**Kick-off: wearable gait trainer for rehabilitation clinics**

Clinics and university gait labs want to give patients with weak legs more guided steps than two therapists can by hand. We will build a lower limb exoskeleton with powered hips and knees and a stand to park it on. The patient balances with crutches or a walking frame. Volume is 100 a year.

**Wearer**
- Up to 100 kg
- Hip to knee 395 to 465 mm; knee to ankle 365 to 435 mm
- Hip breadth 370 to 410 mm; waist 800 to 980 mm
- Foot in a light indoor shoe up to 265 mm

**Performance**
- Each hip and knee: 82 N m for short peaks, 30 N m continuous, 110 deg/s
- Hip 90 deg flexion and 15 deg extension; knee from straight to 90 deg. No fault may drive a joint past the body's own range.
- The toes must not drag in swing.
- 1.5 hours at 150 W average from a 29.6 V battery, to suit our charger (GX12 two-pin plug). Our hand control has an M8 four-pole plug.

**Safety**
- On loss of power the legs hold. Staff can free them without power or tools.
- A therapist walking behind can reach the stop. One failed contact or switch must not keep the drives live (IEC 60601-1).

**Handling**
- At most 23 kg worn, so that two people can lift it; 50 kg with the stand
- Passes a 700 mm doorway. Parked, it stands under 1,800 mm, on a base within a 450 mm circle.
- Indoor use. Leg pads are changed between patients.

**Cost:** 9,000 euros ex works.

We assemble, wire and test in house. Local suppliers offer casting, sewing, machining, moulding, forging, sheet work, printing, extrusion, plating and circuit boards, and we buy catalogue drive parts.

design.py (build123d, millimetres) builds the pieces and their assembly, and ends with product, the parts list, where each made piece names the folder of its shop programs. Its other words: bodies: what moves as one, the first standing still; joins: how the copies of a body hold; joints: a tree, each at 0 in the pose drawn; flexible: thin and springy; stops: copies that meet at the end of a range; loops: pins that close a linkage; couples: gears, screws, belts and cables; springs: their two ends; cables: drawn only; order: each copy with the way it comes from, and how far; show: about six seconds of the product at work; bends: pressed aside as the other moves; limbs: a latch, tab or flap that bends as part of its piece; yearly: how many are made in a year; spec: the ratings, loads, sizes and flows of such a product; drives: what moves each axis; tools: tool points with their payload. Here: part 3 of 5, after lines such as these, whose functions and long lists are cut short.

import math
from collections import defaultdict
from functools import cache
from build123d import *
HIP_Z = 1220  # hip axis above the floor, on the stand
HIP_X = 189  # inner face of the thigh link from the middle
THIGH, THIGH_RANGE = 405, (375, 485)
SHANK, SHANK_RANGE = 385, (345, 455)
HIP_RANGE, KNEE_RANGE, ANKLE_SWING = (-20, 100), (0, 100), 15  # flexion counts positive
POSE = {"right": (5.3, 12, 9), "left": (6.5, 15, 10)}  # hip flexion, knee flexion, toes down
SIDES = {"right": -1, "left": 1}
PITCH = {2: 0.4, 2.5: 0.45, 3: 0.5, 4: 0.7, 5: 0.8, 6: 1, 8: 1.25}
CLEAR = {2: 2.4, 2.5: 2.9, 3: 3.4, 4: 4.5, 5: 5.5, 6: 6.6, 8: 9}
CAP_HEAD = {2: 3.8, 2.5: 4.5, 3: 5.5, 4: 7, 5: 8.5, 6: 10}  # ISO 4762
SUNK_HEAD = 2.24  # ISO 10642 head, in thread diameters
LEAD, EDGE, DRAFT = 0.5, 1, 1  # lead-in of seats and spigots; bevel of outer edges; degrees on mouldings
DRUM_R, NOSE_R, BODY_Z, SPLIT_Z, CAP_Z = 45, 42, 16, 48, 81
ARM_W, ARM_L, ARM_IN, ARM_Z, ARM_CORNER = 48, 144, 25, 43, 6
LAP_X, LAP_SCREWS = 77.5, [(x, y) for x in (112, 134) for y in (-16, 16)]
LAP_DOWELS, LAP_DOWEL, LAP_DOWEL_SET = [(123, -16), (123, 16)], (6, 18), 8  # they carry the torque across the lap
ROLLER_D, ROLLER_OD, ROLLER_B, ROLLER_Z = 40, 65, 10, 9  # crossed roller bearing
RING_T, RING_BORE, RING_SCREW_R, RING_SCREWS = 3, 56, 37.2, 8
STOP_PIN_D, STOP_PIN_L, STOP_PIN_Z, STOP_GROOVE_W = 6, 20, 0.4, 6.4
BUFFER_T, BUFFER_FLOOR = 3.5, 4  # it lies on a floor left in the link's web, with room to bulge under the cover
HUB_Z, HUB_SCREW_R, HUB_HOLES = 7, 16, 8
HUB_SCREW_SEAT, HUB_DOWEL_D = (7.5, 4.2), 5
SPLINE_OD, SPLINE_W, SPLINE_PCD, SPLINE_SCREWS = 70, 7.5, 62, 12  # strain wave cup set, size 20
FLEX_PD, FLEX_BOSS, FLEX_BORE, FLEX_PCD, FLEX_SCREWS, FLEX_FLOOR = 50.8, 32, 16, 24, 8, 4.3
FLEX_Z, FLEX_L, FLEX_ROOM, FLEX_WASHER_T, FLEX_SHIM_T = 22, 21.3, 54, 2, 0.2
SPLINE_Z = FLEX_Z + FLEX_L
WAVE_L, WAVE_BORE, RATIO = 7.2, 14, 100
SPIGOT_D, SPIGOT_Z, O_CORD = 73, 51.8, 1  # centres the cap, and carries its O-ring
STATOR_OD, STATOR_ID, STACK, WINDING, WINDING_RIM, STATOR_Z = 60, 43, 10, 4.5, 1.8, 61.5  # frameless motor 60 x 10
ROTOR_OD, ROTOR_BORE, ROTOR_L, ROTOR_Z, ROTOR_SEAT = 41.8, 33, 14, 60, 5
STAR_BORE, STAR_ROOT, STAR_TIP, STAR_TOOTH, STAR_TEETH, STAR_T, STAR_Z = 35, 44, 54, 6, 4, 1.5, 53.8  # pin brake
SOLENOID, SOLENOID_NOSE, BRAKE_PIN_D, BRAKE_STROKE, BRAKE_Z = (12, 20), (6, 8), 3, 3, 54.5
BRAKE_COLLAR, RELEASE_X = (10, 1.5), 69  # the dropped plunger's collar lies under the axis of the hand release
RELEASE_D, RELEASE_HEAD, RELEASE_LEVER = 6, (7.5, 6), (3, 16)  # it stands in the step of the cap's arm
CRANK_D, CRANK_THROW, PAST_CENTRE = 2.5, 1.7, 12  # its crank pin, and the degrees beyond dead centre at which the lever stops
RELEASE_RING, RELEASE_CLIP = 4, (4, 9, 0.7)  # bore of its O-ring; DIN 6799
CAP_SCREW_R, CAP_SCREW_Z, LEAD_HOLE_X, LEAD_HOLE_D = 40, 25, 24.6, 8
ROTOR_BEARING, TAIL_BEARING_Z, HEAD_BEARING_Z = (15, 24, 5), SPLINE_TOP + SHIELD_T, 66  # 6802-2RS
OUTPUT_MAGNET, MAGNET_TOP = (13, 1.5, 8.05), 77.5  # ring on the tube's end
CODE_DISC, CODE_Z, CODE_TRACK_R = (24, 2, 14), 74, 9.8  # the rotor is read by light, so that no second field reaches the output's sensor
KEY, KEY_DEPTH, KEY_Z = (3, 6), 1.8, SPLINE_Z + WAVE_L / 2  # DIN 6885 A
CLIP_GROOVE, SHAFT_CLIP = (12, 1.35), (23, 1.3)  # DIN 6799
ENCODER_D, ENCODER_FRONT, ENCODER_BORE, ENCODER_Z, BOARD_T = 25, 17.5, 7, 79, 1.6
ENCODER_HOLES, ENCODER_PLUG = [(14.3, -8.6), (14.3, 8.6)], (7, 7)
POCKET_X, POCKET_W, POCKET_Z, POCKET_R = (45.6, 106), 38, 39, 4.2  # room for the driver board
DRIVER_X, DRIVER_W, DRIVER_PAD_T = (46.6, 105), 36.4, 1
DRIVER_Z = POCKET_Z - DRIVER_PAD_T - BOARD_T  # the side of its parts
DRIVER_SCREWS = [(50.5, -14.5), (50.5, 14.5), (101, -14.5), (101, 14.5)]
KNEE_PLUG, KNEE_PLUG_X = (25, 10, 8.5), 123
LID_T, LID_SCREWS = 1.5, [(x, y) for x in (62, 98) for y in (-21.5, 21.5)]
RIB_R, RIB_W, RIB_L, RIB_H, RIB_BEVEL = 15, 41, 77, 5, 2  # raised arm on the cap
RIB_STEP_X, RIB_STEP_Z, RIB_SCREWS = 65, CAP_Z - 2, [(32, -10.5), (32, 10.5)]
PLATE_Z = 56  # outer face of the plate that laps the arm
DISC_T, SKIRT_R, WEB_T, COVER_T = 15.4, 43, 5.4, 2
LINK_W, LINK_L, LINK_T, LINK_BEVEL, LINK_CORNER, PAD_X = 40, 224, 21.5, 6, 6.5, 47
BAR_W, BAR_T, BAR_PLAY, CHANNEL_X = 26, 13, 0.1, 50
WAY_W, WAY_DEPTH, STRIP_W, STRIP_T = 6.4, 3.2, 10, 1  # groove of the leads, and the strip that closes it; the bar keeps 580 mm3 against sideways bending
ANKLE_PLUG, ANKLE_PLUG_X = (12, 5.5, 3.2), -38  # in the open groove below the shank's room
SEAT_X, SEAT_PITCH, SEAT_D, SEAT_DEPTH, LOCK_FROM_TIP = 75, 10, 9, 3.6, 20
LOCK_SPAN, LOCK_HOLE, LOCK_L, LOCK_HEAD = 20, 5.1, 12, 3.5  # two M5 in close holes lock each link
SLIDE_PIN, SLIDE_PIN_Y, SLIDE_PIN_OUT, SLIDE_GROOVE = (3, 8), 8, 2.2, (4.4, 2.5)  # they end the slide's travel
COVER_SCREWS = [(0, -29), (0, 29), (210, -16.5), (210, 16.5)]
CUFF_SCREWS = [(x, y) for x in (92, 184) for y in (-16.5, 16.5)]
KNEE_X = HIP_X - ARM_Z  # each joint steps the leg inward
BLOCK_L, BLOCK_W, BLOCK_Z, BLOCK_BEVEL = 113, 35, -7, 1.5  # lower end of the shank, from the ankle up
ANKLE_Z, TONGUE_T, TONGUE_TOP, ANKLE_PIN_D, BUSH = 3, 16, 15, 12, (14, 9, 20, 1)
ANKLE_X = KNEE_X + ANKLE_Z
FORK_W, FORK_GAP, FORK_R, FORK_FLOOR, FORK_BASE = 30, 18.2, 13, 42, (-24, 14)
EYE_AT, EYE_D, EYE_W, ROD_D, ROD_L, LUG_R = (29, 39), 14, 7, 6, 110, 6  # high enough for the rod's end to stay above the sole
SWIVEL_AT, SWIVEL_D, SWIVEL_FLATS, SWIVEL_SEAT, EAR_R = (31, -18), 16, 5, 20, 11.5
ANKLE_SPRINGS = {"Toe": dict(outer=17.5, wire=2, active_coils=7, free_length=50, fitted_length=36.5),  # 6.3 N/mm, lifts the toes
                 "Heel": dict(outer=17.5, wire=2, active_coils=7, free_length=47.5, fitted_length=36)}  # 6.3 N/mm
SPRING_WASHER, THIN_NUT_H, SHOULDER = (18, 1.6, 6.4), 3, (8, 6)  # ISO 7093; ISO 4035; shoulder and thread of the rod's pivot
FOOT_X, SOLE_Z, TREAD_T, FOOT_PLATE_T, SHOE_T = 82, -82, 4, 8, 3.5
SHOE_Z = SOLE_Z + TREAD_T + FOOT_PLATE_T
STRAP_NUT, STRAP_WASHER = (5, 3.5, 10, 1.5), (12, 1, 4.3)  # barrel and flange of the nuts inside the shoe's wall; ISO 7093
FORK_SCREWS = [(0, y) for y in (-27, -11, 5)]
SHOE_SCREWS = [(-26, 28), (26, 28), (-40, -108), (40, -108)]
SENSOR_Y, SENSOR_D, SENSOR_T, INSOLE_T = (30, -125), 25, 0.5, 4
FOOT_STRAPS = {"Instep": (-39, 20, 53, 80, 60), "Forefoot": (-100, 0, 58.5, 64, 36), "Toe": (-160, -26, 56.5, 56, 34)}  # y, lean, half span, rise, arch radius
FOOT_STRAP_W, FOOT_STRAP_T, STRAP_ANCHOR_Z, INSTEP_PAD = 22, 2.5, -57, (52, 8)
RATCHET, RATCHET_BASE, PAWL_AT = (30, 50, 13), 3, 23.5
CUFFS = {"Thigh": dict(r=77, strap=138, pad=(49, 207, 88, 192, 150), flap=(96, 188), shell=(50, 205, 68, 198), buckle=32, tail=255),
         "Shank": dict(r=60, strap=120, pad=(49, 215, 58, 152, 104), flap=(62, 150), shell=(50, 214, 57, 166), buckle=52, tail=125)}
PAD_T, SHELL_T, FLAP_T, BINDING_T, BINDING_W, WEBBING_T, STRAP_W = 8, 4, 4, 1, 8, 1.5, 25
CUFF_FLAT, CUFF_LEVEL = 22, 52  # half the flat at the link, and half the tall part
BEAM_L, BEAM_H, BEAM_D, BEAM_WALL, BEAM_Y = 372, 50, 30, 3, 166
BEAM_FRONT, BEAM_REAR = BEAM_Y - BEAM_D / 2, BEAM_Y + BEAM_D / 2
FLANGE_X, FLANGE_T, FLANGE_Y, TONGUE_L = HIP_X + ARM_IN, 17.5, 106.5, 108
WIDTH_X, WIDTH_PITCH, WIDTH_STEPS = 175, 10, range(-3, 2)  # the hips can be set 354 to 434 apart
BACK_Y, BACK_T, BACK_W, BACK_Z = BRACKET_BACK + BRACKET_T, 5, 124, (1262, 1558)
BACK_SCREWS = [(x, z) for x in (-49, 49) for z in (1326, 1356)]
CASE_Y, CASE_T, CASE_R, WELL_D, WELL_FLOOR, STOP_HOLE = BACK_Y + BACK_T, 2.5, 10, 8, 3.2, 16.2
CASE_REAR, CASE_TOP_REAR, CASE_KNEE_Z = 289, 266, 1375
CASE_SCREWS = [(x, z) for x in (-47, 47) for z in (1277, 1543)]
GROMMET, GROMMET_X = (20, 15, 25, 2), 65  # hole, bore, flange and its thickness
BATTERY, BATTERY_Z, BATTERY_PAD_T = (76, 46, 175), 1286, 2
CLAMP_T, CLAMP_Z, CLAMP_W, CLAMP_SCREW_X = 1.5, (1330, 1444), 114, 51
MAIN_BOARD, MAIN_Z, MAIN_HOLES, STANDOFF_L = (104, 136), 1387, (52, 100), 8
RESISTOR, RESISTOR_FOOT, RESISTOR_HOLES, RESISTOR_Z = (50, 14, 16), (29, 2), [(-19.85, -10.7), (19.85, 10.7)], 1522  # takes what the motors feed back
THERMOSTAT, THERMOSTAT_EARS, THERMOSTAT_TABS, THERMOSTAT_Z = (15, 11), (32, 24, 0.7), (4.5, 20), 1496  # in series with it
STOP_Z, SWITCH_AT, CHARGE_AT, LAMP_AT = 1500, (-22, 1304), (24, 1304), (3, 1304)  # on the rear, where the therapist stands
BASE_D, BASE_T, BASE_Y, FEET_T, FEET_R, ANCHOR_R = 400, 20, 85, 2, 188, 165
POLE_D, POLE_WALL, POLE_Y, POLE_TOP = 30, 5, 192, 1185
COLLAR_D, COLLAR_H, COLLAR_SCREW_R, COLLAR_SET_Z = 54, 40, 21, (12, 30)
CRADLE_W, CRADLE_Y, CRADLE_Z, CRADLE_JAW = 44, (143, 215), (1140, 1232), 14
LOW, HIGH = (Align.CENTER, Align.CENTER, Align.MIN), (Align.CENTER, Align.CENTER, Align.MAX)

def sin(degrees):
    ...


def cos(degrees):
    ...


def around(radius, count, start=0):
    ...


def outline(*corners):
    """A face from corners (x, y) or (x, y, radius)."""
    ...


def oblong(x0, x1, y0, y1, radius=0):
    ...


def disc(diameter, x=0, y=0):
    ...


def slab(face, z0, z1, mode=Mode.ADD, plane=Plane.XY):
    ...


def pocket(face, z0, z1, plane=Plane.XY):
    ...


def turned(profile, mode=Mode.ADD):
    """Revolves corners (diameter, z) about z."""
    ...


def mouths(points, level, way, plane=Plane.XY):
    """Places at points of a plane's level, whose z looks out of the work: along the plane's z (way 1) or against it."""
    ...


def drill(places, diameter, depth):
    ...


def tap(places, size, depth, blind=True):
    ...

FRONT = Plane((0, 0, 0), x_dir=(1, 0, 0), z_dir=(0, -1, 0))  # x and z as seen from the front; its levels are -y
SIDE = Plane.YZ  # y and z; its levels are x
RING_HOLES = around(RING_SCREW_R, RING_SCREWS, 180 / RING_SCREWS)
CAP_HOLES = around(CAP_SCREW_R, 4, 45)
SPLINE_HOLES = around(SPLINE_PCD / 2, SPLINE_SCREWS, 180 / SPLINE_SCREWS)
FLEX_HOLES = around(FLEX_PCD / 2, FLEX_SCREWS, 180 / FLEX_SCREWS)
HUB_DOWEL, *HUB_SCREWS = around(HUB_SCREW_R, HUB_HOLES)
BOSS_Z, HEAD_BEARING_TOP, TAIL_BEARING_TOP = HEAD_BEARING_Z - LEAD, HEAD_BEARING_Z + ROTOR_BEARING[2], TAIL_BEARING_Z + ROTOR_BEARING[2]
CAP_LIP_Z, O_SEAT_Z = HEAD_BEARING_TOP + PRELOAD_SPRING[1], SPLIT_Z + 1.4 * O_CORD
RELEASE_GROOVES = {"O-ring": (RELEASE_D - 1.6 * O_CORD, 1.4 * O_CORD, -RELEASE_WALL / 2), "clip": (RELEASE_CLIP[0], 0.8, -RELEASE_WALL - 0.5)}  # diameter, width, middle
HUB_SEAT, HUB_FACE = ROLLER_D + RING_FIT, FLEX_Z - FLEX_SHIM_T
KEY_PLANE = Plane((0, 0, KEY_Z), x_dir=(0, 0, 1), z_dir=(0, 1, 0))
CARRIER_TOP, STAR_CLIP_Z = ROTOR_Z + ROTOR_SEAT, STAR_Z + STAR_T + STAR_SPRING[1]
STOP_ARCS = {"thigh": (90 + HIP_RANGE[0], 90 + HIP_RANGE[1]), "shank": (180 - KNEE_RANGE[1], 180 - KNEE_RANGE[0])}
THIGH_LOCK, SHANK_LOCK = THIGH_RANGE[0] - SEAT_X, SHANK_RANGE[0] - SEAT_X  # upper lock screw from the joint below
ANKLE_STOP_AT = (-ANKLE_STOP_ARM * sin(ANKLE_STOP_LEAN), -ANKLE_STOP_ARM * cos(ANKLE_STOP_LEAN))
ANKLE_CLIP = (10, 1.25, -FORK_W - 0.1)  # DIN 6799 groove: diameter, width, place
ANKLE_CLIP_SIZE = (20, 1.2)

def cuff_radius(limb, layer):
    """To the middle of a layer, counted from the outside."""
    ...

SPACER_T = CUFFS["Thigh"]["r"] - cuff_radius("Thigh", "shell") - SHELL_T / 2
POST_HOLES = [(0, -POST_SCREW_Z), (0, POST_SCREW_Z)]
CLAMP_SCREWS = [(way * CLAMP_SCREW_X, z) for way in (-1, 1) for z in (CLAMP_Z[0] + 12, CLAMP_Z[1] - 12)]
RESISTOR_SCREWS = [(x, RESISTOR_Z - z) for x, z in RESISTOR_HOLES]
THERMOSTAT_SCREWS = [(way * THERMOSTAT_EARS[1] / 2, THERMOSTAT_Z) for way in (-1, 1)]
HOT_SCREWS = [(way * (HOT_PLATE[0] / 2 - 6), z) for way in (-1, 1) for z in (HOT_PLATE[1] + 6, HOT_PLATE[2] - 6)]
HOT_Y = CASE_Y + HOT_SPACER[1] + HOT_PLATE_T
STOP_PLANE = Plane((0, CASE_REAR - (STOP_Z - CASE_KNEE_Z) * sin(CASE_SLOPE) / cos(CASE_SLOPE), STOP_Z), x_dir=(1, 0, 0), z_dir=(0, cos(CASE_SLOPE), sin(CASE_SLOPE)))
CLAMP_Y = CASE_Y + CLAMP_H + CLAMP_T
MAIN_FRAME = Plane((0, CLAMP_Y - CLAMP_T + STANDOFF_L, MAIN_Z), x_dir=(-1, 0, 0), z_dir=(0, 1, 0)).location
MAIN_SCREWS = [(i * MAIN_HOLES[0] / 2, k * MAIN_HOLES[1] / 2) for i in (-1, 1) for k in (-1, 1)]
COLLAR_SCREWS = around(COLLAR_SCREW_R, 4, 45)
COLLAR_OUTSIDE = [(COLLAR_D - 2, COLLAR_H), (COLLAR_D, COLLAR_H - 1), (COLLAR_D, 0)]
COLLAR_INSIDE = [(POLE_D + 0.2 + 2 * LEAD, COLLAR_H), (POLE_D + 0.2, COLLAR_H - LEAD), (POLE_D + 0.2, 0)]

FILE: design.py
def make_stand_collar():
    with BuildPart() as collar:
        turned(COLLAR_OUTSIDE + COLLAR_INSIDE[::-1])
        tap(mouths(COLLAR_SCREWS, 0, -1), 6, 14)
        tap(mouths([(0, z) for z in COLLAR_SET_Z], -COLLAR_D / 2, -1, SIDE), 8, COLLAR_D / 2 - POLE_D / 2 + 1, blind=False)
    return collar.part


POLE_L = POLE_TOP - FEET_T - BASE_T


def make_stand_pole():
    with BuildPart() as pole:
        slab(disc(POLE_D), 0, POLE_L)
        pocket(disc(POLE_D - 2 * POLE_WALL), 0, POLE_L)
    return pole.part


CRADLE_SET_Z = (POLE_TOP - 35, POLE_TOP - 11)


def make_stand_cradle():
    """Sits on the pole; the beam lies in its hook, where a hand screw clamps it."""
    (y0, y1), (z0, z1), seat, jaw = CRADLE_Y, CRADLE_Z, HIP_Z - BEAM_H / 2, BEAM_REAR + CRADLE_JAW
    with BuildPart() as cradle:
        slab(outline((POLE_Y - CRADLE_W / 2, z0), (y1, z0), (y1, seat, 3), (jaw, seat, 6.5), (jaw, z1, 3), (y0, z1, 3), (y0, seat - 10, 3), (POLE_Y - CRADLE_W / 2, seat - 30, 10)), -CRADLE_W / 2, CRADLE_W / 2, plane=SIDE)
        pocket(oblong(BEAM_FRONT, BEAM_REAR + 0.3, seat, z1), -CRADLE_W / 2, CRADLE_W / 2, SIDE)
        drill(mouths([(0, POLE_Y)], z0, -1), POLE_D + 0.2, POLE_TOP - z0)
        tap(mouths([(0, z) for z in CRADLE_SET_Z], -y1, -1, FRONT), 8, y1 - POLE_Y - POLE_D / 2 + 1, blind=False)
        tap(mouths([(0, HIP_Z)], -jaw, -1, FRONT), 8, CRADLE_JAW, blind=False)
    return cradle.part


# ================================================================ Bought parts
def socket(size, top, depth):
    with BuildSketch(Plane.XY.offset(top), mode=Mode.PRIVATE) as key:
        RegularPolygon(size / 2, 6, major_radius=False)
    extrude(Pos(0, 0, top) * key.sketch_local, amount=-depth, mode=Mode.SUBTRACT)


def make_screw(standard, size, length):
    shank = [(0, -length), (0.76 * size, -length), (size, 0.12 * size - length)]
    with BuildPart() as screw:
        if standard == "ISO4762":
            head = CAP_HEAD[size]
            turned([*shank, (size, 0), (head, 0), (head, 0.9 * size), (0.9 * head, size), (0, size)])
            socket(0.8 * size, size, 0.55 * size)
        elif standard == "ISO7380":
            head, high = {2.5: 4.7, 6: 10.5}.get(size, 1.9 * size), 0.55 * size
            turned([*shank, (size, 0), (head, 0), (head, 0.15 * high), (0.9 * head, 0.4 * high), (0.65 * head, 0.8 * high), (0.42 * head, high), (0, high)])
            socket(0.6 * size, high, 0.6 * high)
        elif standard == "ISO10642":
            turned([*shank, (size, -0.62 * size), (SUNK_HEAD * size, 0), (0, 0)])
            socket(0.6 * size, 0, 0.44 * size)
        else:
            turned([*shank, (size, 0), (0, 0)])
            socket(size / 2, 0, size / 2)
    return screw.part


def make_round(outside, length, bore=0, edge=0.0):
    with BuildPart() as part:
        turned([(bore, 0), (outside - 2 * edge, 0), *([(outside, edge), (outside, length - edge)] if edge else []), (outside - 2 * edge, length), (bore, length)])
    return part.part


def make_strap_nut():
    barrel, length, flange, thick = STRAP_NUT
    with BuildPart() as nut:
        turned([(4, 0), (barrel, 0), (barrel, -length), (flange, -length), (flange, -length - thick), (4, -length - thick)])
    return nut.part


def make_rubber_foot():
    with BuildPart() as foot:
        turned([(0, 0), (20, 0), (17.8, -FEET_T), (0, -FEET_T)])
    return foot.part


def make_nut(size, flats, high):
    with BuildPart() as nut:
        with BuildSketch():
            RegularPolygon(flats / 2, 6, major_radius=False)
            Circle(size / 2, mode=Mode.SUBTRACT)
        extrude(amount=high)
    return nut.part


def make_spring_lock_nut():
    with BuildPart() as nut:
        add(make_nut(ROD_D, 10, 5.2))
        turned([(ROD_D, 5.2), (9.4, 5.2), (9.4, 6.3), (8, 7), (ROD_D, 7)])
    return nut.part


def make_grommet():
    hole, bore, flange, thick = GROMMET
    with BuildPart() as grommet:
        for z in (0, -BEAM_WALL - thick):
            slab(disc(flange), z, z + thick)
        fillet(grommet.edges().filter_by(GeomType.CIRCLE), 0.4 * thick)
        slab(disc(hole), -BEAM_WALL, 0)
        pocket(disc(bore), -BEAM_WALL - thick, thick)
    return grommet.part


def make_e_clip(groove, outside, thick):
    with BuildPart() as clip:
        slab(disc(outside), 0, thick)
        pocket(disc(groove), 0, thick)
        pocket(outline((0, -0.42 * groove), (0.3 * groove, -0.42 * groove), (outside, -0.6 * groove), (outside, 0.6 * groove), (0.3 * groove, 0.42 * groove), (0, 0.42 * groove)), 0, thick)
    return clip.part


def make_roller_ring(outer):
    mid, track, c = 26, 2.7, ROLLER_B / 2
    with BuildPart() as ring:
        if outer:
            turned([(2 * mid + 0.5, 0), (ROLLER_OD - 1, 0), (ROLLER_OD, LEAD), (ROLLER_OD, ROLLER_B - LEAD), (ROLLER_OD - 1, ROLLER_B), (2 * mid + 0.5, ROLLER_B), (2 * mid + 0.5, c + track), (2 * (mid + track) + 0.5, c), (2 * mid + 0.5, c - track)])
        else:
            turned([(ROLLER_D + 1, 0), (2 * mid - 0.5, 0), (2 * mid - 0.5, c - track), (2 * mid, c - track), (2 * (mid + track), c), (2 * mid, c + track), (2 * mid - 0.5, c + track),
                    (2 * mid - 0.5, ROLLER_B), (ROLLER_D + 1, ROLLER_B), (ROLLER_D, ROLLER_B - LEAD), (ROLLER_D, LEAD)])
    return ring.part


def make_ball_ring(bearing, outer):
    bore, outside, width = bearing
    seam = bore + 0.33 * (outside - bore)
    return make_round(outside, width, seam + 0.4, 0.3) if outer else make_round(seam, width, bore)

def make_circular_spline():
    with BuildPart() as ring:
        add(make_round(SPLINE_OD, SPLINE_W, FLEX_PD + 0.1, 0.7))
        drill(mouths(SPLINE_HOLES, 0, -1), 3.5, SPLINE_W)
    return ring.part


def make_flexspline():
    outside, top = FLEX_PD - 0.4, FLEX_L + SPLINE_W
    with BuildPart() as cup:
        turned([(FLEX_BORE, 0), (FLEX_BOSS, 0), (FLEX_BOSS, 0.3), (outside - 5, 0.3), (outside - 0.6, 2.4), (outside - 0.6, FLEX_L - 0.6), (outside, FLEX_L), (outside, top),
                (outside - 1.8, top), (outside - 1.8, 2.7), (outside - 5.5, 0.9), (FLEX_BOSS, 0.9), (FLEX_BOSS, FLEX_FLOOR), (FLEX_BORE, FLEX_FLOOR)])
        drill(mouths(FLEX_HOLES, 0, -1), 3.5, FLEX_FLOOR)
    return cup.part


def make_wave_generator():
    with BuildPart() as plug:
        turned([(WAVE_BORE, 0), (48.2, 0), (48.2, WAVE_L), (44.5, WAVE_L), (44.5, 4), (38.8, 4), (38.8, WAVE_L), (WAVE_BORE, WAVE_L)])
        with Locations(*[(x, y, 4) for x, y in around(20.8, 23)]):
            Cylinder(1.7, 1.7, align=LOW)
        pocket(oblong(-KEY[0] / 2, KEY[0] / 2, 0, WAVE_BORE / 2 + 1.4), 0, WAVE_L)
    return plug.part


def make_stator_stack():
    with BuildPart() as stack:
        add(make_round(STATOR_OD, STACK, STATOR_ID))
        with Locations((0, 0, STACK / 2)), PolarLocations(STATOR_ID / 2, 18):
            Box(2.4, 1.2, STACK, mode=Mode.SUBTRACT)
    return stack.part


def make_stator_windings():
    outside, inside, edge = STATOR_OD - 2 * WINDING_RIM, STATOR_ID + 2.6, 1.35
    with BuildPart() as windings:
        for z, way in ((0, -1), (STACK, 1)):
            end = z + way * WINDING
            turned([(inside, z), (outside, z), (outside, end - way * edge), (outside - 2 * edge, end), (inside + 2 * edge, end), (inside, end - way * edge)])
            with Locations((0, 0, end)), PolarLocations((outside + inside) / 4, 18):
                Box(8, 0.9, 1.5 * WINDING, mode=Mode.SUBTRACT)
    return windings.part


def make_hall_board():
    with BuildPart() as board:
        add(Pos(0, 0, STACK + WINDING) * make_round(55, 1.2, STATOR_ID + 0.8))
        pocket(oblong(0, 40, -40, 40), 0, 20)
        for angle in (168, 180, 192):
            with Locations(Rot(0, 0, angle) * Pos(STATOR_ID / 2 + 0.65, 0, STACK + 0.2)):
                Box(1, 2.8, WINDING + 0.6, align=LOW)
    return board.part


def make_motor_rotor():
    with BuildPart() as rotor:
        add(make_round(ROTOR_OD, ROTOR_L, ROTOR_BORE))
        with Locations((0, 0, ROTOR_L / 2)), PolarLocations(ROTOR_OD / 2, 20):
            Box(4.8, 0.5, ROTOR_L, mode=Mode.SUBTRACT)
    return rotor.part


def make_key():
    with BuildPart() as key:
        slab(oblong(-KEY[1] / 2, KEY[1] / 2, -KEY[0] / 2, KEY[0] / 2, KEY[0] / 2), 0, KEY[0])
    return key.part


def make_o_ring(bore):
    with BuildPart() as ring:
        Torus((bore + O_CORD) / 2, O_CORD / 2)
    return ring.part


def make_brake_solenoid():
    """Tubular, with a threaded nose; z points out of the drum."""
    (outside, length), (thread, nose), bore = SOLENOID, SOLENOID_NOSE, BRAKE_PIN_D + 0.1
    with BuildPart() as body:
        turned([(bore, -nose), (thread - 1, -nose), (thread, LEAD - nose), (thread, 0), (outside, 0), (outside, length), (bore, length)])
    return body.part


def make_brake_pin():
    """The solenoid's plunger, drawn in."""
    tip, collar, (across, thick) = STAR_TIP / 2 + 0.6 - DRUM_R, RELEASE_X + BRAKE_STROKE - DRUM_R, BRAKE_COLLAR
    with BuildPart() as pin:
        turned([(0, tip), (BRAKE_PIN_D - 0.6, tip), (BRAKE_PIN_D, tip + 0.3), (BRAKE_PIN_D, collar), (across, collar), (across, collar + thick), (0, collar + thick)])
    return pin.part


def make_knee_plug():
    """Both halves, latched."""
    length, width, high = KNEE_PLUG
    with BuildPart() as plug:
        slab(oblong(-length / 2, length / 2, -width / 2, width / 2, 1), -high, 0)
        slab(oblong(-5, 7, -2, 2), -high - 2, -high)
    return plug.part


def make_ankle_plug():
    """Both halves, mated."""
    length, width, high = ANKLE_PLUG
    with BuildPart() as plug:
        slab(oblong(-length / 2, length / 2, -width / 2, width / 2, 0.5), -high, 0)
    return plug.part


def make_lock_screw():
    with BuildPart() as screw:
        turned([(0, -LOCK_L), (3.8, -LOCK_L), (5, 0.6 - LOCK_L), (5, 0), (CAP_HEAD[5], 0), (CAP_HEAD[5], LOCK_HEAD - 0.4), (CAP_HEAD[5] - 0.8, LOCK_HEAD), (0, LOCK_HEAD)])
        socket(3, LOCK_HEAD, 2.7)
    return screw.part


def make_braking_resistor():
    (length, width, high), (across, thick) = RESISTOR, RESISTOR_FOOT
    with BuildPart() as resistor:
        slab(oblong(-width / 2, width / 2, 0, high, 4), -length / 2, length / 2, plane=SIDE)
        slab(oblong(-length / 2, length / 2, -across / 2, across / 2, 2), 0, thick)
        slab(disc(2, 0, high / 2), -length / 2 - 10, length / 2 + 10, plane=SIDE)
        drill(mouths(RESISTOR_HOLES, 0, -1), 3.3, thick)
    return resistor.part


def make_thermostat():
    (across, high), (length, pitch, thick), (tab_x, top) = THERMOSTAT, THERMOSTAT_EARS, THERMOSTAT_TABS
    with BuildPart() as thermostat:
        slab(disc(across + 2), 0, 2)
        slab(disc(across), 0, high)
        slab(oblong(-length / 2, length / 2, -4, 4, 4), 0, thick)
        for x in (-tab_x, tab_x):
            slab(oblong(x - 0.4, x + 0.4, -3.15, 3.15), high, top)  # 6.3 mm tabs
        drill(mouths([(-pitch / 2, 0), (pitch / 2, 0)], 0, -1), CLEAR[3], thick)
    return thermostat.part


def make_status_lamp():
    with BuildPart() as lamp:
        turned([(0, 0), (5.8, 0), (5.8, 1), (5, 1), (5, 8.6), (0, 8.6)])
        fillet(lamp.edges().group_by(Axis.Z)[-1], 2.4)
        slab(oblong(-1.5, 1.5, -0.25, 0.25), -4, 0)
    return lamp.part


def make_ankle_bush():
    outside, length, flange, thick = BUSH
    with BuildPart() as bush:
        turned([(ANKLE_PIN_D, thick), (flange, thick), (flange, 0), (outside, 0), (outside, thick - length + 0.6), (outside - 0.44, thick - length), (ANKLE_PIN_D, thick - length)])
    return bush.part


def make_eye_bolt():
    """DIN 444, threaded to the eye, whose axis is z; the shank points to +x."""
    with BuildPart() as bolt:
        slab(disc(EYE_D), -EYE_W / 2, EYE_W / 2)
        chamfer(bolt.edges().filter_by(GeomType.CIRCLE), 1.2)
        slab(disc(ROD_D), 4, ROD_L, plane=SIDE)
        pocket(disc(ROD_D + 0.05), -EYE_W, EYE_W)
    return bolt.part


def make_shoulder_screw():
    grip, thread = SHOULDER
    with BuildPart() as screw:
        turned([(0, -thread), (4, -thread), (5, 0.5 - thread), (5, 0), (5.98, 0), (5.98, grip), (10, grip), (10, grip + 4), (9, grip + 4.5), (0, grip + 4.5)])
        socket(3, grip + 4.5, 2.4)
    return screw.part


def make_hand_screw():
    with BuildPart() as knob:
        slab(disc(32), 8, 20)
        drill(mouths(around(19, 6), 20, 1), 12, 12)
        turned([(0, -20), (7, -20), (8, -19.5), (8, 0), (14, 0), (14, 8), (0, 8)])
    return knob.part


def make_battery():
    with BuildPart() as pack:
        Box(*BATTERY, align=(Align.CENTER, Align.MIN, Align.MIN))
        fillet(pack.edges(), 4)
    return pack.part


def make_stop_body():
    with BuildPart() as body:
        turned([(0, -1), (13.4, -1), (13.4, 5), (18, 5), (20, 4), (20, 0), (16, 0), (16, -28), (0, -28)])
        slab(oblong(-5.5, 5.5, -4, 4), -34, -28)
    return body.part


def make_stop_head():
    with BuildPart() as head:
        slab(disc(30), 13, 27)
        fillet(head.edges().group_by(Axis.Z)[-1], 7)
        slab(disc(13.2), 4, 13)
    return head.part


def make_rocker_switch():
    with BuildPart() as switch:
        slab(oblong(-9.5, 9.5, -6.35, 6.35), -11, 0)
        slab(oblong(-10.5, 10.5, -7.5, 7.5, 1), 0, 2)
        slab(outline((-8.3, 2), (8.3, 2), (8.3, 5), (0, 3.1), (-8.3, 3)), -5, 5, plane=FRONT)
        slab(oblong(-3.9, 3.9, -2.4, 2.4), -17, -11)
    return switch.part


def make_charge_socket():
    """GX12 with sunk contacts, pushed through the wall from behind."""
    with BuildPart() as shell:
        turned([(0, -10), (7, -10), (7, -6.5), (12, -6.5), (12, -2), (15, -2), (15, 0), (12, 0), (12, 9.5), (9.6, 9.5), (9.6, 8.5), (0, 8.5)])
        drill(mouths([(-2.7, 0), (2.7, 0)], 8.5, 1), 1.2, 7)
    return shell.part


def make_pendant_socket():
    """M8 circular socket, pushed through the wall from behind."""
    with BuildPart() as shell:
        turned([(0, -8), (6, -8), (6, -3), (10, -3), (10, 0), (8, 0), (8, 8), (6, 8), (6, 2), (0, 2)])
    return shell.part


# ================================================================ Where each copy goes, on which body, and at which step
PLACES, BODIES, SCREWS = defaultdict(list), defaultdict(list), {}
JOINS, JOINTS, STOPS, LOOPS, COUPLES, DRIVES, TOOLS, SPRINGS, CABLES, BENDS, LIMBS, ORDER = ([] for _ in range(12))
UP, DOWN, AHEAD, BEHIND, LEFT, RIGHT = (0, 0, 1), (0, 0, -1), (0, -1, 0), (0, 1, 0), (1, 0, 0), (-1, 0, 0)
BODY, HERE, OVER = Rot(0, 0, 90), Location(), Rot(180, 0, 0)
SCREW_NAMES = {"ISO4762": "Cap screw", "ISO7380": "Button screw", "ISO10642": "Countersunk screw", "ISO4026": "Set screw"}


def point(frame, *p):
    return [round(v, 3) for v in (frame * Pos(*p)).position]


def way(frame, direction):
    return [round(v, 6) for v in (frame * Pos(*direction)).position - frame.position]


def put(piece, body, *places):
    names = [f"{piece}-{len(PLACES[piece]) + k + 1}" for k in range(len(places))]
    PLACES[piece] += places
    BODIES[body] += names
    return names


def join(kind, first, *others):
    JOINS.extend([a, b, kind] for a in first for other in others for b in other)


class Bench:
    """Steps of assembly, told in one frame."""

    def __init__(self, frame, body, name=None):
        self.frame, self.body, self.name, self.steps = frame, body, name, [] if name else ORDER

    def step(self, names, direction=None, travel=40, **words):
        self.steps.append({"put": names, **({"from": way(self.frame, direction), "travel": travel} if direction else {}), **words})
        return names

    def fit(self, piece, direction=None, travel=40, at=HERE, body=None, **words):
        places = at if isinstance(at, list) else [at]
        return self.step(put(piece, body or self.body, *[self.frame * p for p in places]), direction, travel, **words)

    def screw(self, standard, size, length, places, body=None, travel=None):
        """Screws that are no settings go in with threadlocker."""
        name = f"{SCREW_NAMES[standard]} M{size}x{length}"
        SCREWS[name] = (standard, size, length)
        return self.fit(name, way(places[0], UP), travel or length + 8, places, body)

    def take(self, bench, direction, travel):
        self.steps += [{"group": bench.name, "steps": bench.steps}]
        self.step(["@" + bench.name], direction, travel)

    def turned_to(self, frame, body):
        """Goes on with the same steps in another frame."""
        bench = Bench(frame, body, self.name)
        bench.steps = self.steps
        return bench


def build_drive(joint, housing, link, fixed, moving, axis, span):
    """One hip or knee. housing and link are the frames of the housing and of the output."""
    rotor_body, star_body, brake_body = joint + " rotor", joint + " star", joint + " brake"
    rings = lambda bearing, z: put(bearing + " outer ring", fixed, housing * Pos(0, 0, z)) + put(bearing + " inner ring", rotor_body, housing * Pos(0, 0, z))
    output = Bench(link, moving, joint + " output")
    hub = output.fit("Output hub")
    inner = put("Output bearing inner ring", moving, link * Pos(0, 0, ROLLER_Z))
    outer = put("Output bearing outer ring", fixed, housing * Pos(0, 0, ROLLER_Z))
    output.step(inner + outer, DOWN, 20)
    dowel = output.fit("Hub dowel", DOWN, 15, Pos(*HUB_DOWEL, HUB_Z - 3.5))
    output.fit("Friction shim", UP, 15, Pos(0, 0, HUB_FACE))
    flexspline = output.fit("Flexspline", UP, 15, Pos(0, 0, FLEX_Z))
    output.fit("Flexspline washer", UP, 35, Pos(0, 0, FLEX_Z + FLEX_FLOOR))
    output.screw("ISO4762", 3, 12, mouths(FLEX_HOLES, FLEX_Z + FLEX_FLOOR + FLEX_WASHER_T, 1))
    join("press", hub, inner, dowel)
    tube = output.fit("Cable tube", UP, 50)
    join("glue", hub, tube)

    shield = Bench(housing, fixed, joint + " shield")
    wall = shield.fit("Bearing shield")
    tail = shield.step(rings("Tail bearing", TAIL_BEARING_Z), UP, 15)
    join("glue", wall, tail[:1])

    rotor = Bench(housing, rotor_body, joint + " rotor")
    shaft = rotor.fit("Rotor shaft")
    carrier = rotor.fit("Rotor carrier", UP, 30)
    star = rotor.fit("Brake star", UP, 30, Pos(0, 0, STAR_Z), star_body)
    grip = rotor.fit("Star spring", UP, 30, Pos(0, 0, STAR_Z + STAR_T))
    rotor.fit("Star ring", at=Pos(0, 0, STAR_CLIP_Z), in_place="wound")
    ring = rotor.fit("Motor rotor", UP, 25, Pos(0, 0, ROTOR_Z))
    head = rotor.step(rings("Head bearing", HEAD_BEARING_Z), UP, 20)
    rotor.take(shield, DOWN, 25)
    key = rotor.fit("Key", BEHIND, 35, KEY_PLANE.location * Pos(0, 0, WAVE_BORE / 2 - KEY_DEPTH))
    wave = rotor.fit("Wave generator", DOWN, 20, Pos(0, 0, SPLINE_Z))
    clip = rotor.fit("Shaft clip", RIGHT, 45, Pos(0, 0, SPLINE_Z - SHAFT_CLIP[1]))
    join("glue", carrier, ring)
    join("press", shaft, carrier, head[1:], tail[1:])
    join("press", shaft, key)  # keyway P9, drawn at the key's size
    join("snap", clip, shaft)

    motor = Bench(housing, fixed, joint + " motor")
    cap = motor.fit("Motor cap")
    stator = [name for piece in ("Motor stator", "Motor windings", "Motor Hall board") for name in put(piece, fixed, housing * Pos(0, 0, STATOR_Z))]
    motor.step(stator, DOWN, 35)
    nose = housing * mouths([(0, BRAKE_Z)], DRUM_R, 1, SIDE)[0]
    solenoid = motor.step(put("Brake solenoid", fixed, nose) + put("Brake pin", brake_body, nose), LEFT, 25)
    join("glue", cap, stator[:1], head[:1])  # the bearing's ring once the cap is on, with the preload spring pressing

    drive = Bench(housing, fixed, joint + " drive")
    case = drive.fit("Drive housing")
    drive.take(output, DOWN, 75)
    pin = drive.fit("Stop pin", DOWN, 25, Pos(RING_SCREW_R, 0, STOP_PIN_Z))
    drive.fit("Bearing ring", DOWN, 20)
    drive.screw("ISO10642", 3, 10, mouths(RING_HOLES, ROLLER_Z - RING_T, -1))
    drive.fit("Circular spline", UP, 40, Pos(0, 0, SPLINE_Z))
    drive.take(rotor, UP, 45)
    drive.screw("ISO4762", 3, 16, mouths(SPLINE_HOLES, TAIL_BEARING_Z, 1), travel=45)
    drive.fit("Cap seal", UP, 35, Pos(0, 0, (SPLIT_Z + O_SEAT_Z) / 2))
    drive.fit("Preload spring", UP, 15, Pos(0, 0, HEAD_BEARING_TOP))
    drive.take(motor, UP, 40)
    drive.screw("ISO4762", 3, 30, mouths(CAP_HOLES, CAP_SCREW_Z, -1))
    join("glue", shaft, drive.fit("Code disc", UP, 12, Pos(0, 0, CODE_Z), rotor_body))
    join("glue", tube, drive.fit("Output magnet", UP, 12, Pos(0, 0, MAGNET_TOP - OUTPUT_MAGNET[1]), moving))
    drive.fit("Encoder board", UP, 12, Pos(0, 0, ENCODER_Z + BOARD_T) * OVER)
    drive.screw("ISO4762", 2, 5, mouths(ENCODER_HOLES, ENCODER_Z + BOARD_T, 1))
    drive.fit("Thermal pad", DOWN, 30, Pos(0, 0, POCKET_Z - DRIVER_PAD_T))
    drive.fit("Driver board", DOWN, 30, Pos(0, 0, POCKET_Z - DRIVER_PAD_T) * OVER)
    drive.screw("ISO7380", 3, 6, mouths(DRIVER_SCREWS, DRIVER_Z, -1))
    join("press", case, pin)

    at = point(housing, 0, 0, ROLLER_Z)
    JOINTS.append({"name": joint, "type": "hinge", "on": fixed, "moves": moving, "at": at, "axis": axis, "range": span})
    JOINTS.append({"name": rotor_body, "type": "hinge", "on": fixed, "moves": rotor_body, "at": at, "axis": axis})
    JOINTS.append({"name": star_body, "type": "hinge", "on": rotor_body, "moves": star_body, "at": point(housing, 0, 0, STAR_Z), "axis": axis, "holds_by": grip + star})
    JOINTS.append({"name": brake_body, "type": "slide", "on": fixed, "moves": brake_body, "at": point(nose, 0, 0, 0), "axis": way(nose, DOWN), "range": [0, BRAKE_STROKE], "holds_by": solenoid})
    COUPLES.append({"follows": rotor_body, "drive": joint, "ratio": -RATIO, "between": wave + flexspline, "unit": True})
    DRIVES.append({"joint": joint, "by": stator[:1] + ring, "rated": 35, "peak": 82, "speed": 132, "brake": True})  # 0.5 N m x 100 x 70 %; the reducer limits the peak
    return drive, pin


def close_drive(bench, joint, housing, fixed, lid, *lid_path):
    """Once all leads are laid and plugged. The cap's arm brings the brake's hand release with it."""
    name, swing, pivot = joint + " release", 180 + 2 * PAST_CENTRE, Pos(RELEASE_X, 0, RIB_STEP_Z)
    idle, (head, high) = pivot * Rot(0, 0, swing / 2), RELEASE_HEAD
    cover = Bench(housing, name, joint + " cap arm")
    arm = cover.fit("Cap arm", body=fixed)
    release = Bench(housing * idle, name, name)
    crank = release.fit("Release crank")
    lever = release.fit("Release lever", LEFT, 12, mouths([(0, high / 2)], -head / 2, 1, SIDE))
    ring = release.fit("Release ring", DOWN, 25, Pos(0, 0, RELEASE_GROOVES["O-ring"][2]))
    cover.take(release, UP, 30)
    clip = cover.fit("Release clip", RIGHT, 10, pivot * Pos(0, 0, RELEASE_GROOVES["clip"][2] - RELEASE_CLIP[2] / 2))
    join("press", crank, lever)
    join("snap", clip, crank)
    drive = bench.turned_to(housing, fixed)
    drive.take(cover, UP, 45)
    drive.screw("ISO10642", 3, 10, mouths(RIB_SCREWS, CAP_Z + RIB_H, 1))
    drive.fit(lid, path=[way(housing, (0, 0, -40)), *lid_path])
    drive.screw("ISO7380", 2.5, 6, mouths(LID_SCREWS, ARM_IN - LID_T, -1))
    JOINTS.append({"name": name, "type": "hinge", "on": fixed, "moves": name, "at": point(housing * pivot, 0, 0, 0), "axis": way(housing, DOWN), "range": [0, swing], "holds_by": ring + arm})
    STOPS.extend({"joint": name, "at": end, "between": lever + arm} for end in (0, swing))


def build_link(bench, side, limb, frame, body, drive_pin, joint, span):
    """Screws the upper half of a link to its drive, and presses the buffers into the ends of its groove."""
    turn, s, (first, last) = bench.frame.inverse() * frame, SIDES[side], STOP_ARCS[limb]
    link = bench.fit(f"Upper {limb} {side}", way(turn, DOWN), 25, turn, body)
    bench.screw("ISO4762", 4, 10, [turn * p for p in mouths(HUB_SCREWS, HUB_SCREW_SEAT[1], -1)], body)
    seats = [turn * Rot(0, 0, s * angle) * (Pos(0, 0, BUFFER_FLOOR - BUFFER_T) if s * onward > 0 else Pos(0, 0, BUFFER_FLOOR) * OVER) for angle, onward in ((first, -1), (last, 1))]
    buffers = bench.fit("Stop buffer", way(turn, DOWN), 12, seats if limb == "thigh" else seats[::-1], body)
    join("press", link, buffers)
    STOPS.extend({"joint": joint, "at": end, "between": [buffer] + drive_pin} for end, buffer in zip(span, buffers))
    BENDS.extend([buffer] + drive_pin for buffer in buffers)
    return link


def pin_slide(bench, slide, lock, z):
    pins = bench.fit("Slide pin", UP, 12, [Pos(lock, y, z + BAR_T + SLIDE_PIN_OUT - SLIDE_PIN[1]) for y in (-SLIDE_PIN_Y, SLIDE_PIN_Y)])
    join("press", slide, pins)
    return pins


def lock_link(bench, side, limb, frame, link, pins, length, span):
    """With both lock screws out the link slides, as far as its stop pins let it."""
    name, lower = f"{side} {limb}", f"{side} lower {limb}"
    turn, seat, out = bench.frame.inverse() * frame, SEAT_X + length - span[0], 20 * 360
    seats = {name + " upper lock": seat, name + " lower lock": seat + LOCK_SPAN}
    locks = [bench.fit("Lock screw", way(turn, UP), 20, turn * Pos(x, 0, LINK_T - SEAT_DEPTH), lock)[0] for lock, x in seats.items()]
    travel = [span[0] - length, span[1] - length]
    JOINTS.append({"name": name + " length", "type": "slide", "on": name, "moves": lower, "at": point(frame, seat, 0, BAR_T / 2), "axis": way(frame, LEFT), "range": travel,
                   "after": dict.fromkeys(seats, out), "holds_by": locks[:1] + link})
    JOINTS.extend({"name": lock, "type": "screw", "on": lower, "moves": lock, "at": point(frame, x, 0, BAR_T), "axis": way(frame, UP), "range": [0, out], "pitch": PITCH[5], "comes_out": True}
                  for lock, x in seats.items())
    STOPS.extend({"joint": name + " length", "at": end, "between": pins[:1] + link} for end in travel)


def build_cuff(bench, limb, frame, body):
    """Closes the link's channel over its slide, and screws the cuff on."""
    turn, cuff, foot = bench.frame.inverse() * frame, CUFFS[limb], -COVER_T - SPACER_T
    bench.fit("Link cover", way(turn, DOWN), 20, turn, body)
    bench.screw("ISO7380", 3, 6, [turn * p for p in mouths(COVER_SCREWS, -COVER_T, -1)], body)
    bench.fit("Cuff spacer", way(turn, DOWN), 15, turn * (Pos(0, 0, foot) if limb == "Thigh" else Pos(0, 0, -COVER_T) * OVER), body)
    wings = Bench(frame * Plane((0, 0, -COVER_T - cuff["r"]), x_dir=(0, 0, 1), z_dir=(-1, 0, 0)).location, body, body + " shell")
    shell = wings.fit(limb + " shell")
    join("glue", shell, wings.fit(limb + " trim", LEFT, 50))
    bench.take(wings, way(turn, DOWN), 20)
    bench.screw("ISO10642", 4, 20, [turn * p for p in mouths(CUFF_SCREWS, foot - SHELL_T, -1)], body)
    return wings.frame, body, shell


def dress_cuff(side, limb, frame, body, shell):
    bench, cuff = Bench(frame, body), CUFFS[limb]
    level, tail_out = Pos(0, 0, -sum(cuff["flap"]) / 2), (side, limb) == ("left", "Shank")
    pad = bench.fit(limb + " pad", in_place="wound")
    loops = bench.fit(limb + " loop tape", at=[level, level * OVER], in_place="wound")
    hooks = bench.fit(limb + " hook tape", at=level, in_place="wound")
    flap = bench.fit(limb + " flap", in_place="wound")
    binding = bench.fit(limb + " binding", in_place="wound")
    front = Pos(0, CUFF_FLAT, 0) * Rot(0, 0, cuff["buckle"])
    at = Pos(0, 0, -cuff["strap"]) * (front if side == "right" else OVER * front * (OVER if tail_out else HERE))
    seat = at * Plane((cuff_radius(limb, "strap") - WEBBING_T / 2, 0, 0), x_dir=(0, 1, 0), z_dir=(1, 0, 0)).location
    halves = bench.step(put("Cuff buckle socket", body, frame * seat) + put("Cuff buckle plug", body, frame * seat), way(seat, UP), 12)
    strap = bench.fit("Shank strap left" if tail_out else limb + " strap", at=at, in_place="threaded")
    join("glue", pad, shell)  # by tape that peels off, so that it lifts off the screws
    join("glue", pad, loops)
    join("sew", flap, hooks, binding)
    join("sew", strap, halves[:1])
    join("tie", strap, binding)  # pulled tight through the buckle's plug


def build_foot(side, foot, fork):
    """foot: a frame at the ankle with x to the left, y to the rear and z up. fork: the bench of the fork with its springs."""
    s, body = SIDES[side], f"{side} foot"
    middle = Pos(s * (FOOT_X - ANKLE_X), 0, 0)
    bench = Bench(foot, body, body)
    lying = lambda z, thick: Pos(0, 0, z) if s > 0 else Pos(0, 0, z + thick) * Rot(0, 180, 0)
    plate = bench.fit(f"Foot plate {side}", at=middle * Pos(0, 0, SHOE_Z - FOOT_PLATE_T))
    shoe = bench.fit("Shoe", UP, 110, middle)
    bench.screw("ISO10642", 4, 8, [middle * p for p in mouths(SHOE_SCREWS, SHOE_Z + SHOE_T, 1)], travel=90)
    sensors = bench.fit("Sole sensor", UP, 20, [middle * Pos(0, y, SHOE_Z + SHOE_T) for y in SENSOR_Y])
    insole = bench.fit("Insole", UP, 60, middle * lying(SHOE_Z + SHOE_T, INSOLE_T))
    join("glue", shoe, sensors, insole)  # by tape that peels off
    for name, (y, lean, half, *_) in FOOT_STRAPS.items():
        at = middle * Pos(0, y, STRAP_ANCHOR_Z) * Rot(90 + lean, 0, 0)
        for across in (-1, 1):
            join("press", bench.fit("Strap nut", (-across, 0, 0), 10, [at * p for p in mouths([(0, 0)], across * half, across, SIDE)]), shoe)  # knurled
        seat = at * Plane((-half, 0, 0), x_dir=(0, 0, 1), z_dir=(-1, 0, 0)).location
        if name != "Toe":
            bench.fit("Ratchet buckle" if name == "Forefoot" else "Instep buckle", RIGHT, 10, seat)
            bench.screw("ISO10642", 4, 8, [seat * Pos(0, 0, RATCHET_BASE)])
        strap = bench.fit(name + " strap", at=at, in_place="threaded")
        for across in (-1, 1) if name == "Toe" else (1,):
            end = at * mouths([(0, 0)], across * (half + FOOT_STRAP_T), across, SIDE)[0]
            bench.fit("Strap washer", (across, 0, 0), 8, end)
            bench.screw("ISO7380", 4, 8, [end * Pos(0, 0, STRAP_WASHER[1])])
        if name == "Instep":
            join("glue", bench.fit("Instep pad", at=at, in_place="threaded"), strap)
    bench.take(fork, (s, 0, 0), 40)
    bench.screw("ISO10642", 6, 20, mouths(FORK_SCREWS, SHOE_Z - FOOT_PLATE_T, -1))
    join("glue", bench.fit("Tread", DOWN, 15, middle * Pos(0, 0, SOLE_Z)), plate)
    return bench


def build_ankle(bench, side, foot, shank, toes_down, slide):
    """Hangs the foot on the shank. Two opposed springs on a rod behind the pivot give 0.2 N m a degree, and their nuts set where the foot rests.

    As drawn they are set for the stand, with the empty shoe toes down. Nine turns of the upper nut and eight of the lock nut, toward the rod's end,
    hold shoe and limp foot level with 1.5 N m and leave 2.8 mm of thread beyond the lock nut. One more turn of the upper nut adds 0.2 N m.
    """
    s, body, lower, name = SIDES[side], f"{side} foot", f"{side} lower shank", f"{side} ankle"
    here, out = bench.frame.inverse(), (s, 0, 0)
    across = Plane((0, 0, 0), x_dir=(0, 0, -1), z_dir=out).location
    for face in (-1, 1):
        join("press", bench.fit("Ankle bush", way(here * shank, (face, 0, 0)), 12, [here * shank * p for p in mouths([(0, 0)], face * TONGUE_T / 2, face, SIDE)], lower), slide)  # sold oversize for its H7 seat
    eye, pivot, axis = Vector(point(shank, 0, *EYE_AT)), Vector(point(foot, 0, *SWIVEL_AT)), way(BODY, RIGHT)
    rod, gap = Plane(eye, x_dir=pivot - eye, z_dir=way(BODY, out)).location, (pivot - eye).length
    toe, heel, washer = ANKLE_SPRINGS["Toe"]["fitted_length"], ANKLE_SPRINGS["Heel"]["fitted_length"], SPRING_WASHER[1]
    upper, below = gap - SWIVEL_FLATS / 2 - toe, gap + SWIVEL_FLATS / 2
    along = lambda x: Pos(x, 0, 0) * Rot(0, 90, 0)
    sprung = Bench(foot, body, name + " fork")
    fork = sprung.fit("Ankle fork")
    strut, turn = Bench(rod, name + " rod", name + " rod"), foot.inverse() * rod
    sprung.fit("Spring swivel", out, 30, turn * Pos(gap, 0, 0), name + " swivel")
    strut.fit("Eye bolt")
    strut.fit("Spring nut", LEFT, ROD_L, along(upper - washer - THIN_NUT_H))  # held by threadlocker
    strut.fit("Spring washer", LEFT, ROD_L, along(upper - washer))
    springs = strut.fit("Toe spring", LEFT, ROD_L, along(upper))
    sprung.take(strut, way(turn, RIGHT), 60)
    springs = springs + sprung.fit("Heel spring", way(turn, LEFT), 45, turn * along(below), name + " rod")
    sprung.fit("Spring washer", way(turn, LEFT), 20, turn * along(below + heel), name + " rod")
    sprung.fit("Spring lock nut", way(turn, LEFT), 20, turn * along(below + heel + washer), name + " rod")
    bench.take(build_foot(side, foot, sprung), way(here * foot, DOWN), 60)
    pin = bench.fit("Ankle pin", way(here * foot, out), 35, here * foot * across * Pos(0, 0, FORK_W / 2), body)
    clip = bench.fit("Ankle clip", way(here * foot, UP), 12, here * foot * across * Pos(0, 0, FORK_W / 2 + ANKLE_CLIP[2] - ANKLE_CLIP_SIZE[1]), body)
    stop = bench.fit("Ankle stop pin", way(here * foot, out), 35, here * foot * Pos(0, *ANKLE_STOP_AT) * across * Pos(0, 0, -FORK_W / 2), body)
    join("press", fork, pin, stop)
    join("snap", clip, pin)
    bench.fit("Shoulder screw", way(here * foot, out), 25, here * rod * Pos(0, 0, -EYE_W / 2 - 0.3), lower)
    span = [toes_down - ANKLE_SWING, toes_down + ANKLE_SWING]
    JOINTS.append({"name": name, "type": "hinge", "on": lower, "moves": body, "at": point(foot, 0, 0, 0), "axis": axis, "range": span, "holds_by": "load"})  # the wearer's foot moves it, the springs hold it
    JOINTS.append({"name": name + " rod", "type": "hinge", "on": lower, "moves": name + " rod", "at": list(eye), "axis": axis})
    JOINTS.append({"name": name + " swivel", "type": "slide", "on": name + " rod", "moves": name + " swivel", "at": list(pivot), "axis": way(rod, LEFT)})
    LOOPS.append({"between": [name + " swivel", body], "at": list(pivot), "axis": axis})
    STOPS.extend({"joint": name, "at": end, "between": stop + slide} for end in span)
    SPRINGS.append({"copy": springs[0], "from": [name + " rod", point(rod, upper, 0, 0)], "to": [name + " swivel", point(rod, upper + toe, 0, 0)]})
    SPRINGS.append({"copy": springs[1], "from": [name + " swivel", point(rod, below, 0, 0)], "to": [name + " rod", point(rod, below + heel, 0, 0)]})


def dowelled(piece, place, housing, body, face, out):
    """A slide with its two dowels, which stand out of it at a face of the housing's arm."""
    bench, (_, length) = Bench(housing, body, f"{piece.lower()} {len(PLACES[piece]) + 1}"), LAP_DOWEL
    slide = bench.fit(piece, at=place)
    join("press", slide, bench.fit("Lap dowel", (0, 0, out), length, mouths(LAP_DOWELS, face - out * LAP_DOWEL_SET, out)))
    return bench, slide


def leg_frames(side):
    s, (hip, knee, toes_down) = SIDES[side], POSE[side]
    thigh_way, shank_way = Vector(0, -sin(hip), -cos(hip)), Vector(0, sin(knee - hip), -cos(knee - hip))
    hip_at = Vector(s * HIP_X, 0, HIP_Z)
    knee_at = Vector(s * KNEE_X, 0, HIP_Z) + thigh_way * THIGH
    ankle_at = knee_at + shank_way * SHANK
    frame = lambda at, x: BODY * Plane(at, x_dir=x, z_dir=(s, 0, 0)).location
    pivot = BODY * Pos(ankle_at + Vector(s * ANKLE_Z, 0, 0))
    return dict(hip=frame(hip_at, BEHIND), thigh=frame(hip_at, thigh_way), knee=frame(knee_at, -thigh_way), shank=frame(knee_at, shank_way), slide=frame(ankle_at, shank_way),
                ankle=pivot * Rot(knee - hip, 0, 0), foot=pivot * Rot(knee - hip + toes_down, 0, 0))

def build_leg(side):
    """Each cover goes on after the leads that lie under it. The hip stays open for the harness."""
    s, (hip, knee, toes_down), f = SIDES[side], POSE[side], leg_frames(side)
    thigh, lower_thigh, shank, lower_shank = (f"{side} {name}" for name in ("thigh", "lower thigh", "shank", "lower shank"))
    hip_span, knee_span = [a - hip for a in HIP_RANGE], [a - knee for a in KNEE_RANGE]
    upper, hip_pin = build_drive(f"{side} hip", f["hip"], f["thigh"], "pelvis", thigh, way(BODY, RIGHT), hip_span)
    thigh_link = build_link(upper, side, "thigh", f["thigh"], thigh, hip_pin, f"{side} hip", hip_span)

    middle, knee_pin = build_drive(f"{side} knee", f["knee"], f["shank"], lower_thigh, shank, way(BODY, LEFT), knee_span)
    shank_link = build_link(middle, side, "shank", f["shank"], shank, knee_pin, f"{side} knee", knee_span)
    bar, thigh_slide = dowelled("Thigh slide", HERE, f["knee"], lower_thigh, ARM_Z, -1)
    thigh_pins = pin_slide(bar, thigh_slide, THIGH_LOCK, ARM_Z)
    middle.take(bar, UP, 20)
    middle.screw("ISO7380", 5, 30, mouths(LAP_SCREWS, ARM_IN, -1))

    lower = Bench(f["slide"], lower_shank, lower_shank)
    shank_slide = lower.fit(f"Shank slide {side}")
    shank_pins = pin_slide(lower, shank_slide, -SHANK_LOCK, 0)
    build_ankle(lower, side, f["foot"], f["ankle"], toes_down, shank_slide)
    middle.take(lower, DOWN, 25)
    groove = middle.turned_to(f["slide"], lower_shank)  # the sole lead is plugged at the ankle, laid in the slide and led through the knee's tube
    taped = [groove.fit(piece, DOWN, 15, Pos(x, 0, z)) for piece, x, z in (("Ankle plug", ANKLE_PLUG_X, WAY_DEPTH), ("Shank lid", 0, BLOCK_Z + 0.1), ("Shank strip", 0, 0.1))]
    join("glue", shank_slide, *taped)  # by tape that peels off
    shank_cuff = build_cuff(middle, "Shank", f["shank"], shank)
    lock_link(middle, side, "shank", f["shank"], shank_link, shank_pins, SHANK, SHANK_RANGE)
    upper.take(middle, DOWN, 25)
    groove = upper.turned_to(f["knee"], lower_thigh)  # the knee's leads are led down through the hip's tube and the slide to the knee's driver
    join("glue", thigh_slide, groove.fit("Thigh strip", DOWN, 15, Pos(0, 0, ARM_Z + 0.1)))  # by tape that peels off
    close_drive(upper, f"{side} knee", f["knee"], lower_thigh, "Knee lid")
    thigh_cuff = build_cuff(upper, "Thigh", f["thigh"], thigh)
    lock_link(upper, side, "thigh", f["thigh"], thigh_link, thigh_pins, THIGH, THIGH_RANGE)
    TOOLS.append({"on": shank_cuff[2][0], "at": point(shank_cuff[0], 0, 0, -CUFFS["Shank"]["strap"]), "payload_kg": 6})  # shank and foot of a wearer of 100 kg
    return upper, {"Thigh": thigh_cuff, "Shank": shank_cuff}


def hang_leg(side, leg):
    """The harness is fed from its grommet outward through beam and slide, small ends first; then the leg goes on the slide's dowels, and its hip is wired and closed."""
    s, frame = SIDES[side], leg_frames(side)["hip"]
    floor, hip = Bench(BODY, "pelvis"), Bench(frame, "pelvis")
    flange = frame.inverse() * BODY * Pos(s * FLANGE_X, BEAM_Y, HIP_Z) * Rot(0, 90 - 90 * s, 0)
    hip.take(dowelled("Pelvis slide", flange, frame, "pelvis", ARM_IN, 1)[0], UP, 140)
    floor.screw("ISO7380", 6, 20, mouths([(s * WIDTH_X, HIP_Z + z) for _, z in POST_HOLES], -BEAM_REAR, -1, FRONT))
    hip.take(leg, UP, 60)
    plate = Bench(frame, "pelvis", f"{side} hip plate")
    join("glue", plate.fit("Hip plate"), plate.fit("Knee plug", DOWN, 15, Pos(KNEE_PLUG_X, 0, ARM_Z)))  # by tape; it lifts out with the plate
    hip.take(plate, UP, 20)
    hip.screw("ISO4762", 5, 35, mouths(LAP_SCREWS, PLATE_Z - 4, 1))
    close_drive(hip, f"{side} hip", frame, "pelvis", "Hip lid", [0, 0, 80])


def upright(y):
    """A flat piece with its back at y."""
    return FRONT.location * Pos(0, 0, -y)


def build_back():
    bench = Bench(BODY, "pelvis", "back module")
    bench.fit("Back plate", at=upright(CASE_Y))
    bench.fit("Back bracket", AHEAD, 20, upright(BACK_Y))
    bench.screw("ISO10642", 5, 10, mouths(BACK_SCREWS, -CASE_Y, -1, FRONT))
    bench.fit("Steatite spacer", BEHIND, 12, mouths(HOT_SCREWS, -CASE_Y, -1, FRONT))
    bench.fit("Resistor plate", BEHIND, 20, upright(HOT_Y))
    bench.screw("ISO4762", 3, 16, mouths(HOT_SCREWS, -HOT_Y, -1, FRONT))
    for piece, z, holes, foot in (("Braking resistor", RESISTOR_Z, RESISTOR_SCREWS, RESISTOR_FOOT[1]), ("Thermostat", THERMOSTAT_Z, THERMOSTAT_SCREWS, THERMOSTAT_EARS[2])):
        bench.fit(piece, BEHIND, 25, mouths([(0, z)], -HOT_Y, -1, FRONT))
        bench.screw("ISO7380", 3, 6, mouths(holes, -HOT_Y - foot, -1, FRONT), travel=25)
    battery = bench.fit("Battery", BEHIND, 20, Pos(0, CASE_Y, BATTERY_Z))
    join("glue", battery, bench.fit("Battery pad", BEHIND, 20, upright(CASE_Y + BATTERY[1] + BATTERY_PAD_T)))
    carrier = Bench(BODY, "pelvis", "board carrier")
    clamp = carrier.fit("Battery clamp")
    spots = [(x, MAIN_Z + z) for x, z in MAIN_SCREWS]
    join("press", carrier.fit("Board standoff", AHEAD, 15, mouths(spots, CLAMP_T - CLAMP_Y, -1, FRONT)), clamp)  # self-clinching
    bench.take(carrier, BEHIND, 60)
    bench.screw("ISO7380", 4, 6, mouths(CLAMP_SCREWS, -CASE_Y - CLAMP_T, -1, FRONT))
    bench.fit("Main board", BEHIND, 20, MAIN_FRAME)
    bench.screw("ISO7380", 3, 6, [MAIN_FRAME * p for p in mouths(MAIN_SCREWS, BOARD_T, 1)])
    return bench


def close_back(bench):
    """Once the harnesses and the pendant's lead are plugged, and lie in the case's notches."""
    lid = Bench(BODY, "pelvis", "back case")
    case = lid.fit("Back case")
    stop = STOP_PLANE.location
    lid.step(put("Stop button body", "pelvis", BODY * stop) + put("Stop button head", "pelvis", BODY * stop), tuple(STOP_PLANE.z_dir), 45)
    lid.fit("Stop button nut", tuple(-STOP_PLANE.z_dir), 35, stop * Pos(0, 0, -CASE_T - 4))
    join("snap", lid.fit("Power switch", BEHIND, 25, mouths([SWITCH_AT], -CASE_REAR, -1, FRONT)), case)
    lid.fit("Charge socket", AHEAD, 20, mouths([CHARGE_AT], CASE_T - CASE_REAR, -1, FRONT))
    lid.fit("Charge socket nut", BEHIND, 15, mouths([CHARGE_AT], -CASE_REAR, -1, FRONT))
    join("glue", lid.fit("Status lamp", AHEAD, 15, mouths([LAMP_AT], CASE_T + 1 - CASE_REAR, -1, FRONT)), case)
    bench.take(lid, BEHIND, 110)
    bench.screw("ISO4762", 4, 8, mouths(CASE_SCREWS, -CASE_Y - WELL_FLOOR, -1, FRONT), travel=110)
